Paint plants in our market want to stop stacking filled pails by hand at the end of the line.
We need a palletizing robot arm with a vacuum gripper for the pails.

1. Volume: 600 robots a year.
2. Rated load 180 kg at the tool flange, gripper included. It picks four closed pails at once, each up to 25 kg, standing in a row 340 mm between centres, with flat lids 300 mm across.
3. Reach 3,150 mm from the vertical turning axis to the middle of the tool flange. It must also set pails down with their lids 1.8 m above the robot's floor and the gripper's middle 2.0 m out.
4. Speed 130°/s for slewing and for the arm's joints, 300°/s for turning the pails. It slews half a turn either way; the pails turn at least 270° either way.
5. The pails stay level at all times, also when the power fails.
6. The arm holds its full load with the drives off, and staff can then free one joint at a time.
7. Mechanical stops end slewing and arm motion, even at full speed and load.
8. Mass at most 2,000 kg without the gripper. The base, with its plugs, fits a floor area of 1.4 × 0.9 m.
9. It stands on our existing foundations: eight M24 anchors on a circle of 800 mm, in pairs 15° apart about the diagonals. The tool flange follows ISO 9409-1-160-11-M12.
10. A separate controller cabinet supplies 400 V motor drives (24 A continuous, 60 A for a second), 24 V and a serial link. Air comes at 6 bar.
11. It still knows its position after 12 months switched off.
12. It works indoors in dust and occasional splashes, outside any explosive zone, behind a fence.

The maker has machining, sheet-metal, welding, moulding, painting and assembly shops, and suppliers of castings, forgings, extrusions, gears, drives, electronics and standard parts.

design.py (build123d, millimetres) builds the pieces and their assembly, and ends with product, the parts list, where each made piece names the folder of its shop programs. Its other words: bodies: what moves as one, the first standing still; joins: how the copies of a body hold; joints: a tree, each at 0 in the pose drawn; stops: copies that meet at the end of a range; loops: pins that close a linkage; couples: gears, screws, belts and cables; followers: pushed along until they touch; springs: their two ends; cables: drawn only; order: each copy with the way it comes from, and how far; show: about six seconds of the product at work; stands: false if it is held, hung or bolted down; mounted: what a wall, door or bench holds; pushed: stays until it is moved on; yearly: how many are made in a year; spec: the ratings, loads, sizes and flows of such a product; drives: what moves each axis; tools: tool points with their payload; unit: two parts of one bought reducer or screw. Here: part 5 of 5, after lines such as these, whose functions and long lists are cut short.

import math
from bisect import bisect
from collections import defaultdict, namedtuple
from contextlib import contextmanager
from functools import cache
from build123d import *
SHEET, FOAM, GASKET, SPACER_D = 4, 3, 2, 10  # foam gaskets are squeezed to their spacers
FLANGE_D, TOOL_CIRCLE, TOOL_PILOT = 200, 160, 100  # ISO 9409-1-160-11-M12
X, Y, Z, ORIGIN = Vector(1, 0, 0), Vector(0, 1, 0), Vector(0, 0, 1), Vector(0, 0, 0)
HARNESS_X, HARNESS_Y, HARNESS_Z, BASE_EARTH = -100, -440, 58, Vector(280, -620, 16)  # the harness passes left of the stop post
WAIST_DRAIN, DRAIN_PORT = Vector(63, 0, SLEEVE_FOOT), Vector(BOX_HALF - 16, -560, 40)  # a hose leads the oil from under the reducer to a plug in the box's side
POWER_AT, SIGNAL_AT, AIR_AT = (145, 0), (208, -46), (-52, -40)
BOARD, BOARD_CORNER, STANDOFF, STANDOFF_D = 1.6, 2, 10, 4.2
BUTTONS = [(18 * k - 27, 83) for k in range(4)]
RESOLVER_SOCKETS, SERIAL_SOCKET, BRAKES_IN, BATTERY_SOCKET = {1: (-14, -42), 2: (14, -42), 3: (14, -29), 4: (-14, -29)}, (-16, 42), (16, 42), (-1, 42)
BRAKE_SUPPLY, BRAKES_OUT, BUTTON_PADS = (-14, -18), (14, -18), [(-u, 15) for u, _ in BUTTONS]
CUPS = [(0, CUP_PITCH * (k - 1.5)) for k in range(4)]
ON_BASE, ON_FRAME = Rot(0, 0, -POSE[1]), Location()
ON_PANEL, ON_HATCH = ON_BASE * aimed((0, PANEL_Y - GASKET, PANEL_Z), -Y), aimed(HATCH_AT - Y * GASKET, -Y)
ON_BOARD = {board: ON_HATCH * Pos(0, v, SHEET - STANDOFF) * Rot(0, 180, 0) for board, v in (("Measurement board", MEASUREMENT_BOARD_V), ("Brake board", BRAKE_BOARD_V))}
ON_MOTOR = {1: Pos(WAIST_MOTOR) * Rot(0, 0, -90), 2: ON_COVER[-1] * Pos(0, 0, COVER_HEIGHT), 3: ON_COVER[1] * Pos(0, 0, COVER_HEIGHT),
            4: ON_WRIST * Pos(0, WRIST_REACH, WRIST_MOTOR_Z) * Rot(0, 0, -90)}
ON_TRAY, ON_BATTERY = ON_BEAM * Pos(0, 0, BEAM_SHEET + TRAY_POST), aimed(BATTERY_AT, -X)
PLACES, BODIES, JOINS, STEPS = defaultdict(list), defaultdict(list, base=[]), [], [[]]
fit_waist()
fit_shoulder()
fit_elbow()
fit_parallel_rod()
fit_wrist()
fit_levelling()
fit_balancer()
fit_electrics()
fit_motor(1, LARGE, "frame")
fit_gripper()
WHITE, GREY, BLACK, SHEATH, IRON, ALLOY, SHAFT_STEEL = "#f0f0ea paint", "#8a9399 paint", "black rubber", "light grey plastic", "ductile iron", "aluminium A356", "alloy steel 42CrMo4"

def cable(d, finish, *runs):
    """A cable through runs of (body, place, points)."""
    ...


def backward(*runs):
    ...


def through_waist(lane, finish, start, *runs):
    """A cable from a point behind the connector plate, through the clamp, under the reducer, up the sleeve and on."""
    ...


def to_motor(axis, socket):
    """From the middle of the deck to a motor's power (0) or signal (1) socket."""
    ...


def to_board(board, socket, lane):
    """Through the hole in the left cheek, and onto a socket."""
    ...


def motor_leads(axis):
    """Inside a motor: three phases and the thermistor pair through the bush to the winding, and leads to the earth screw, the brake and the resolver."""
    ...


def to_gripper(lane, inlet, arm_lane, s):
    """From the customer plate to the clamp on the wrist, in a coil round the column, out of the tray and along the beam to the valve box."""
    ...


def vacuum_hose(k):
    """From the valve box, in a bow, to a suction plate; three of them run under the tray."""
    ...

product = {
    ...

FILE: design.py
    # The controller has a cabinet of its own; its floor cables plug into the connector plate.
    # Rails: 400 V three-phase from each of its four drives, on the power connector; 24 A, and 60 A for a second, on axes 1 to 3 (4 x 4 mm2, good for 34 A); 10 A peak on axis 4 (4 x 1.5 mm2).
    #        24 V, 4 A for the brakes, on the power connector, to the brake board.
    #        24 V, 0.3 A on the signal connector, to the measurement board, which excites the resolvers with 7 V and makes 5 V and 3 V.
    #        3.6 V, 1 mA from the battery, to the measurement board, which counts the turns on it for two years of switched-off time.
    #        24 V, 1 A on the customer connector, and air at 6 bar on the inlet beside it, to the valve box.
    # Motors 1 to 4: drive, power connector, a cable each, the motor's power socket. The ten cores of its signal cable end in its 12-pole feedback socket.
    # Brakes 1 to 4: the controller's brake output or the axis's button, brake board, link to the measurement board, two cores of the motor's signal cable.
    # Resolvers 1 to 4: six cores of the motor's signal cable, measurement board, RS-485 to the signal connector.
    # Thermistors 1 to 4: two cores of the motor's signal cable, in series on the measurement board, to the signal connector.
    # Earth: from the power connector to a lug in the base, and by the fourth core of each motor cable to a lug in the motor, and so to frame and wrist.
    # Stop: the buttons on cabinet and pendant drop the brake output; the drives brake and hold until the brakes have closed, and two contactors in series ahead of them then open.
    # Axis 1 twists the harness over the 1.1 m between the clamp in the tunnel and those on the deck, 165 degrees a metre; it lies loose in the sleeve, and the bows over the deck give the slack.
    "cables": [
        through_waist("motor 1", SHEATH, (POWER_AT[0], 28, SHEET - 22), ("frame", ON_FRAME, [(-75, -42, 515)]), *to_motor(1, 0)),
        through_waist("motor 2", SHEATH, (POWER_AT[0] - 8, 12, SHEET - 22), ("frame", ON_FRAME, [(-80, -20, 512)]), *to_motor(2, 0)),
        through_waist("motor 3", SHEATH, (POWER_AT[0] + 8, 12, SHEET - 22), ("frame", ON_FRAME, [(80, -8, 512)]), *to_motor(3, 0)),
        through_waist("motor 4", BLACK, (POWER_AT[0], -28, SHEET - 22), ("frame", ON_FRAME, [(-12, 72, 512)]), *to_motor(4, 0)),
        through_waist("brakes", BLACK, (POWER_AT[0], -10, SHEET - 22), ("frame", ON_FRAME, [(-70, 2, 522)]), to_board("Brake board", BRAKE_SUPPLY, 1)),
        through_waist("serial", BLACK, (*SIGNAL_AT, SHEET - 18), ("frame", ON_FRAME, [(-75, 14, 516)]), to_board("Measurement board", SERIAL_SOCKET, 2)),
        *[cable(8, BLACK if axis == 4 else SHEATH, *backward(*to_motor(axis, 1)), ("frame", ON_FRAME, between), to_board("Measurement board", RESOLVER_SOCKETS[axis], lane))
          for axis, lane, between in ((1, 4, [(-135, -15, 470)]), (2, 5, [(-155, 2, 474)]), (3, 0, [(110, 50, 460), (30, 95, 460), (-50, 85, 462), (-105, 35, 490)]), (4, 3, [(-55, 120, 480), (-100, 70, 505)]))],
        *[lead for axis in ON_MOTOR for lead in motor_leads(axis)],
        cable(4, BLACK, ("frame", ON_BOARD["Brake board"], [(*BRAKES_OUT, BOARD), (*BRAKES_OUT, 20), (BRAKES_OUT[0] + 4, -30, 35)]), ("frame", ON_BOARD["Measurement board"], [(*BRAKES_IN, 20), (*BRAKES_IN, BOARD)])),
        *[cable(3, BLACK, ("frame", ON_HATCH, [(u, v, SHEET - 18), (u, v, -22), (u, v - 15, -36)]), ("frame", ON_BOARD["Brake board"], [(*pads, 15), (*pads, BOARD)])) for (u, v), pads in zip(BUTTONS, BUTTON_PADS)],
        cable(4, "green plastic", ("base", ON_PANEL, [(POWER_AT[0] + 11, -10, SHEET - 22), (POWER_AT[0] + 11, -10, SHEET - 40)]), ("base", ON_BASE, [BASE_EARTH + (-50, 0, 45), BASE_EARTH + (-5, 0, 2)])),
        cable(3, BLACK, ("frame", ON_BATTERY, [(34, 10, 25), (55, 14, 25), (120, 50, 40)]), ("frame", ON_BOARD["Measurement board"], [(*BATTERY_SOCKET, 25), (*BATTERY_SOCKET, BOARD)])),
        cable(8, "clear", ("base", ON_BASE, [WAIST_DRAIN - Z * 18, WAIST_DRAIN - Z * 38, (76, -70, 52), (100, -250, 42), (100, -490, 41), (160, -560, 40), DRAIN_PORT - X * 40, DRAIN_PORT - X * 18])),  # oil drain hose
        to_gripper("valves", (-18, 0), 13, -1),
        to_gripper("air", AIR_AT, 28, 1),
        *[vacuum_hose(k) for k in range(len(CUPS))],
    ],
    "order": STEPS[0],
    "show": [
        {"move": {"axis 2": -16, "axis 3": -50}, "seconds": 1},
        {"move": {"axis 1": 110, "axis 2": -6, "axis 3": -74, "axis 4": -90}, "seconds": 1.6},
        {"move": {"axis 2": 26, "axis 3": -30}, "seconds": 1.1},
        {"move": {"axis 2": -6, "axis 3": -66}, "seconds": 0.9},
        {"move": {"axis 1": 0, "axis 2": -14, "axis 3": -45, "axis 4": 0}, "seconds": 1.5},
        {"move": {"axis 2": 0, "axis 3": 0}, "seconds": 0.9},
    ],
    "stands": False,
    "mounted": ["Base-1"],  # on eight M24, inside a fence, which guards the open linkage
    "spec": {"grams": 1_650_000 + 48_000, "volts": 400, "mates": [["Tool flange-1", f"PCD {TOOL_CIRCLE}"]]},  # the robot, and an estimate for the gripper
}
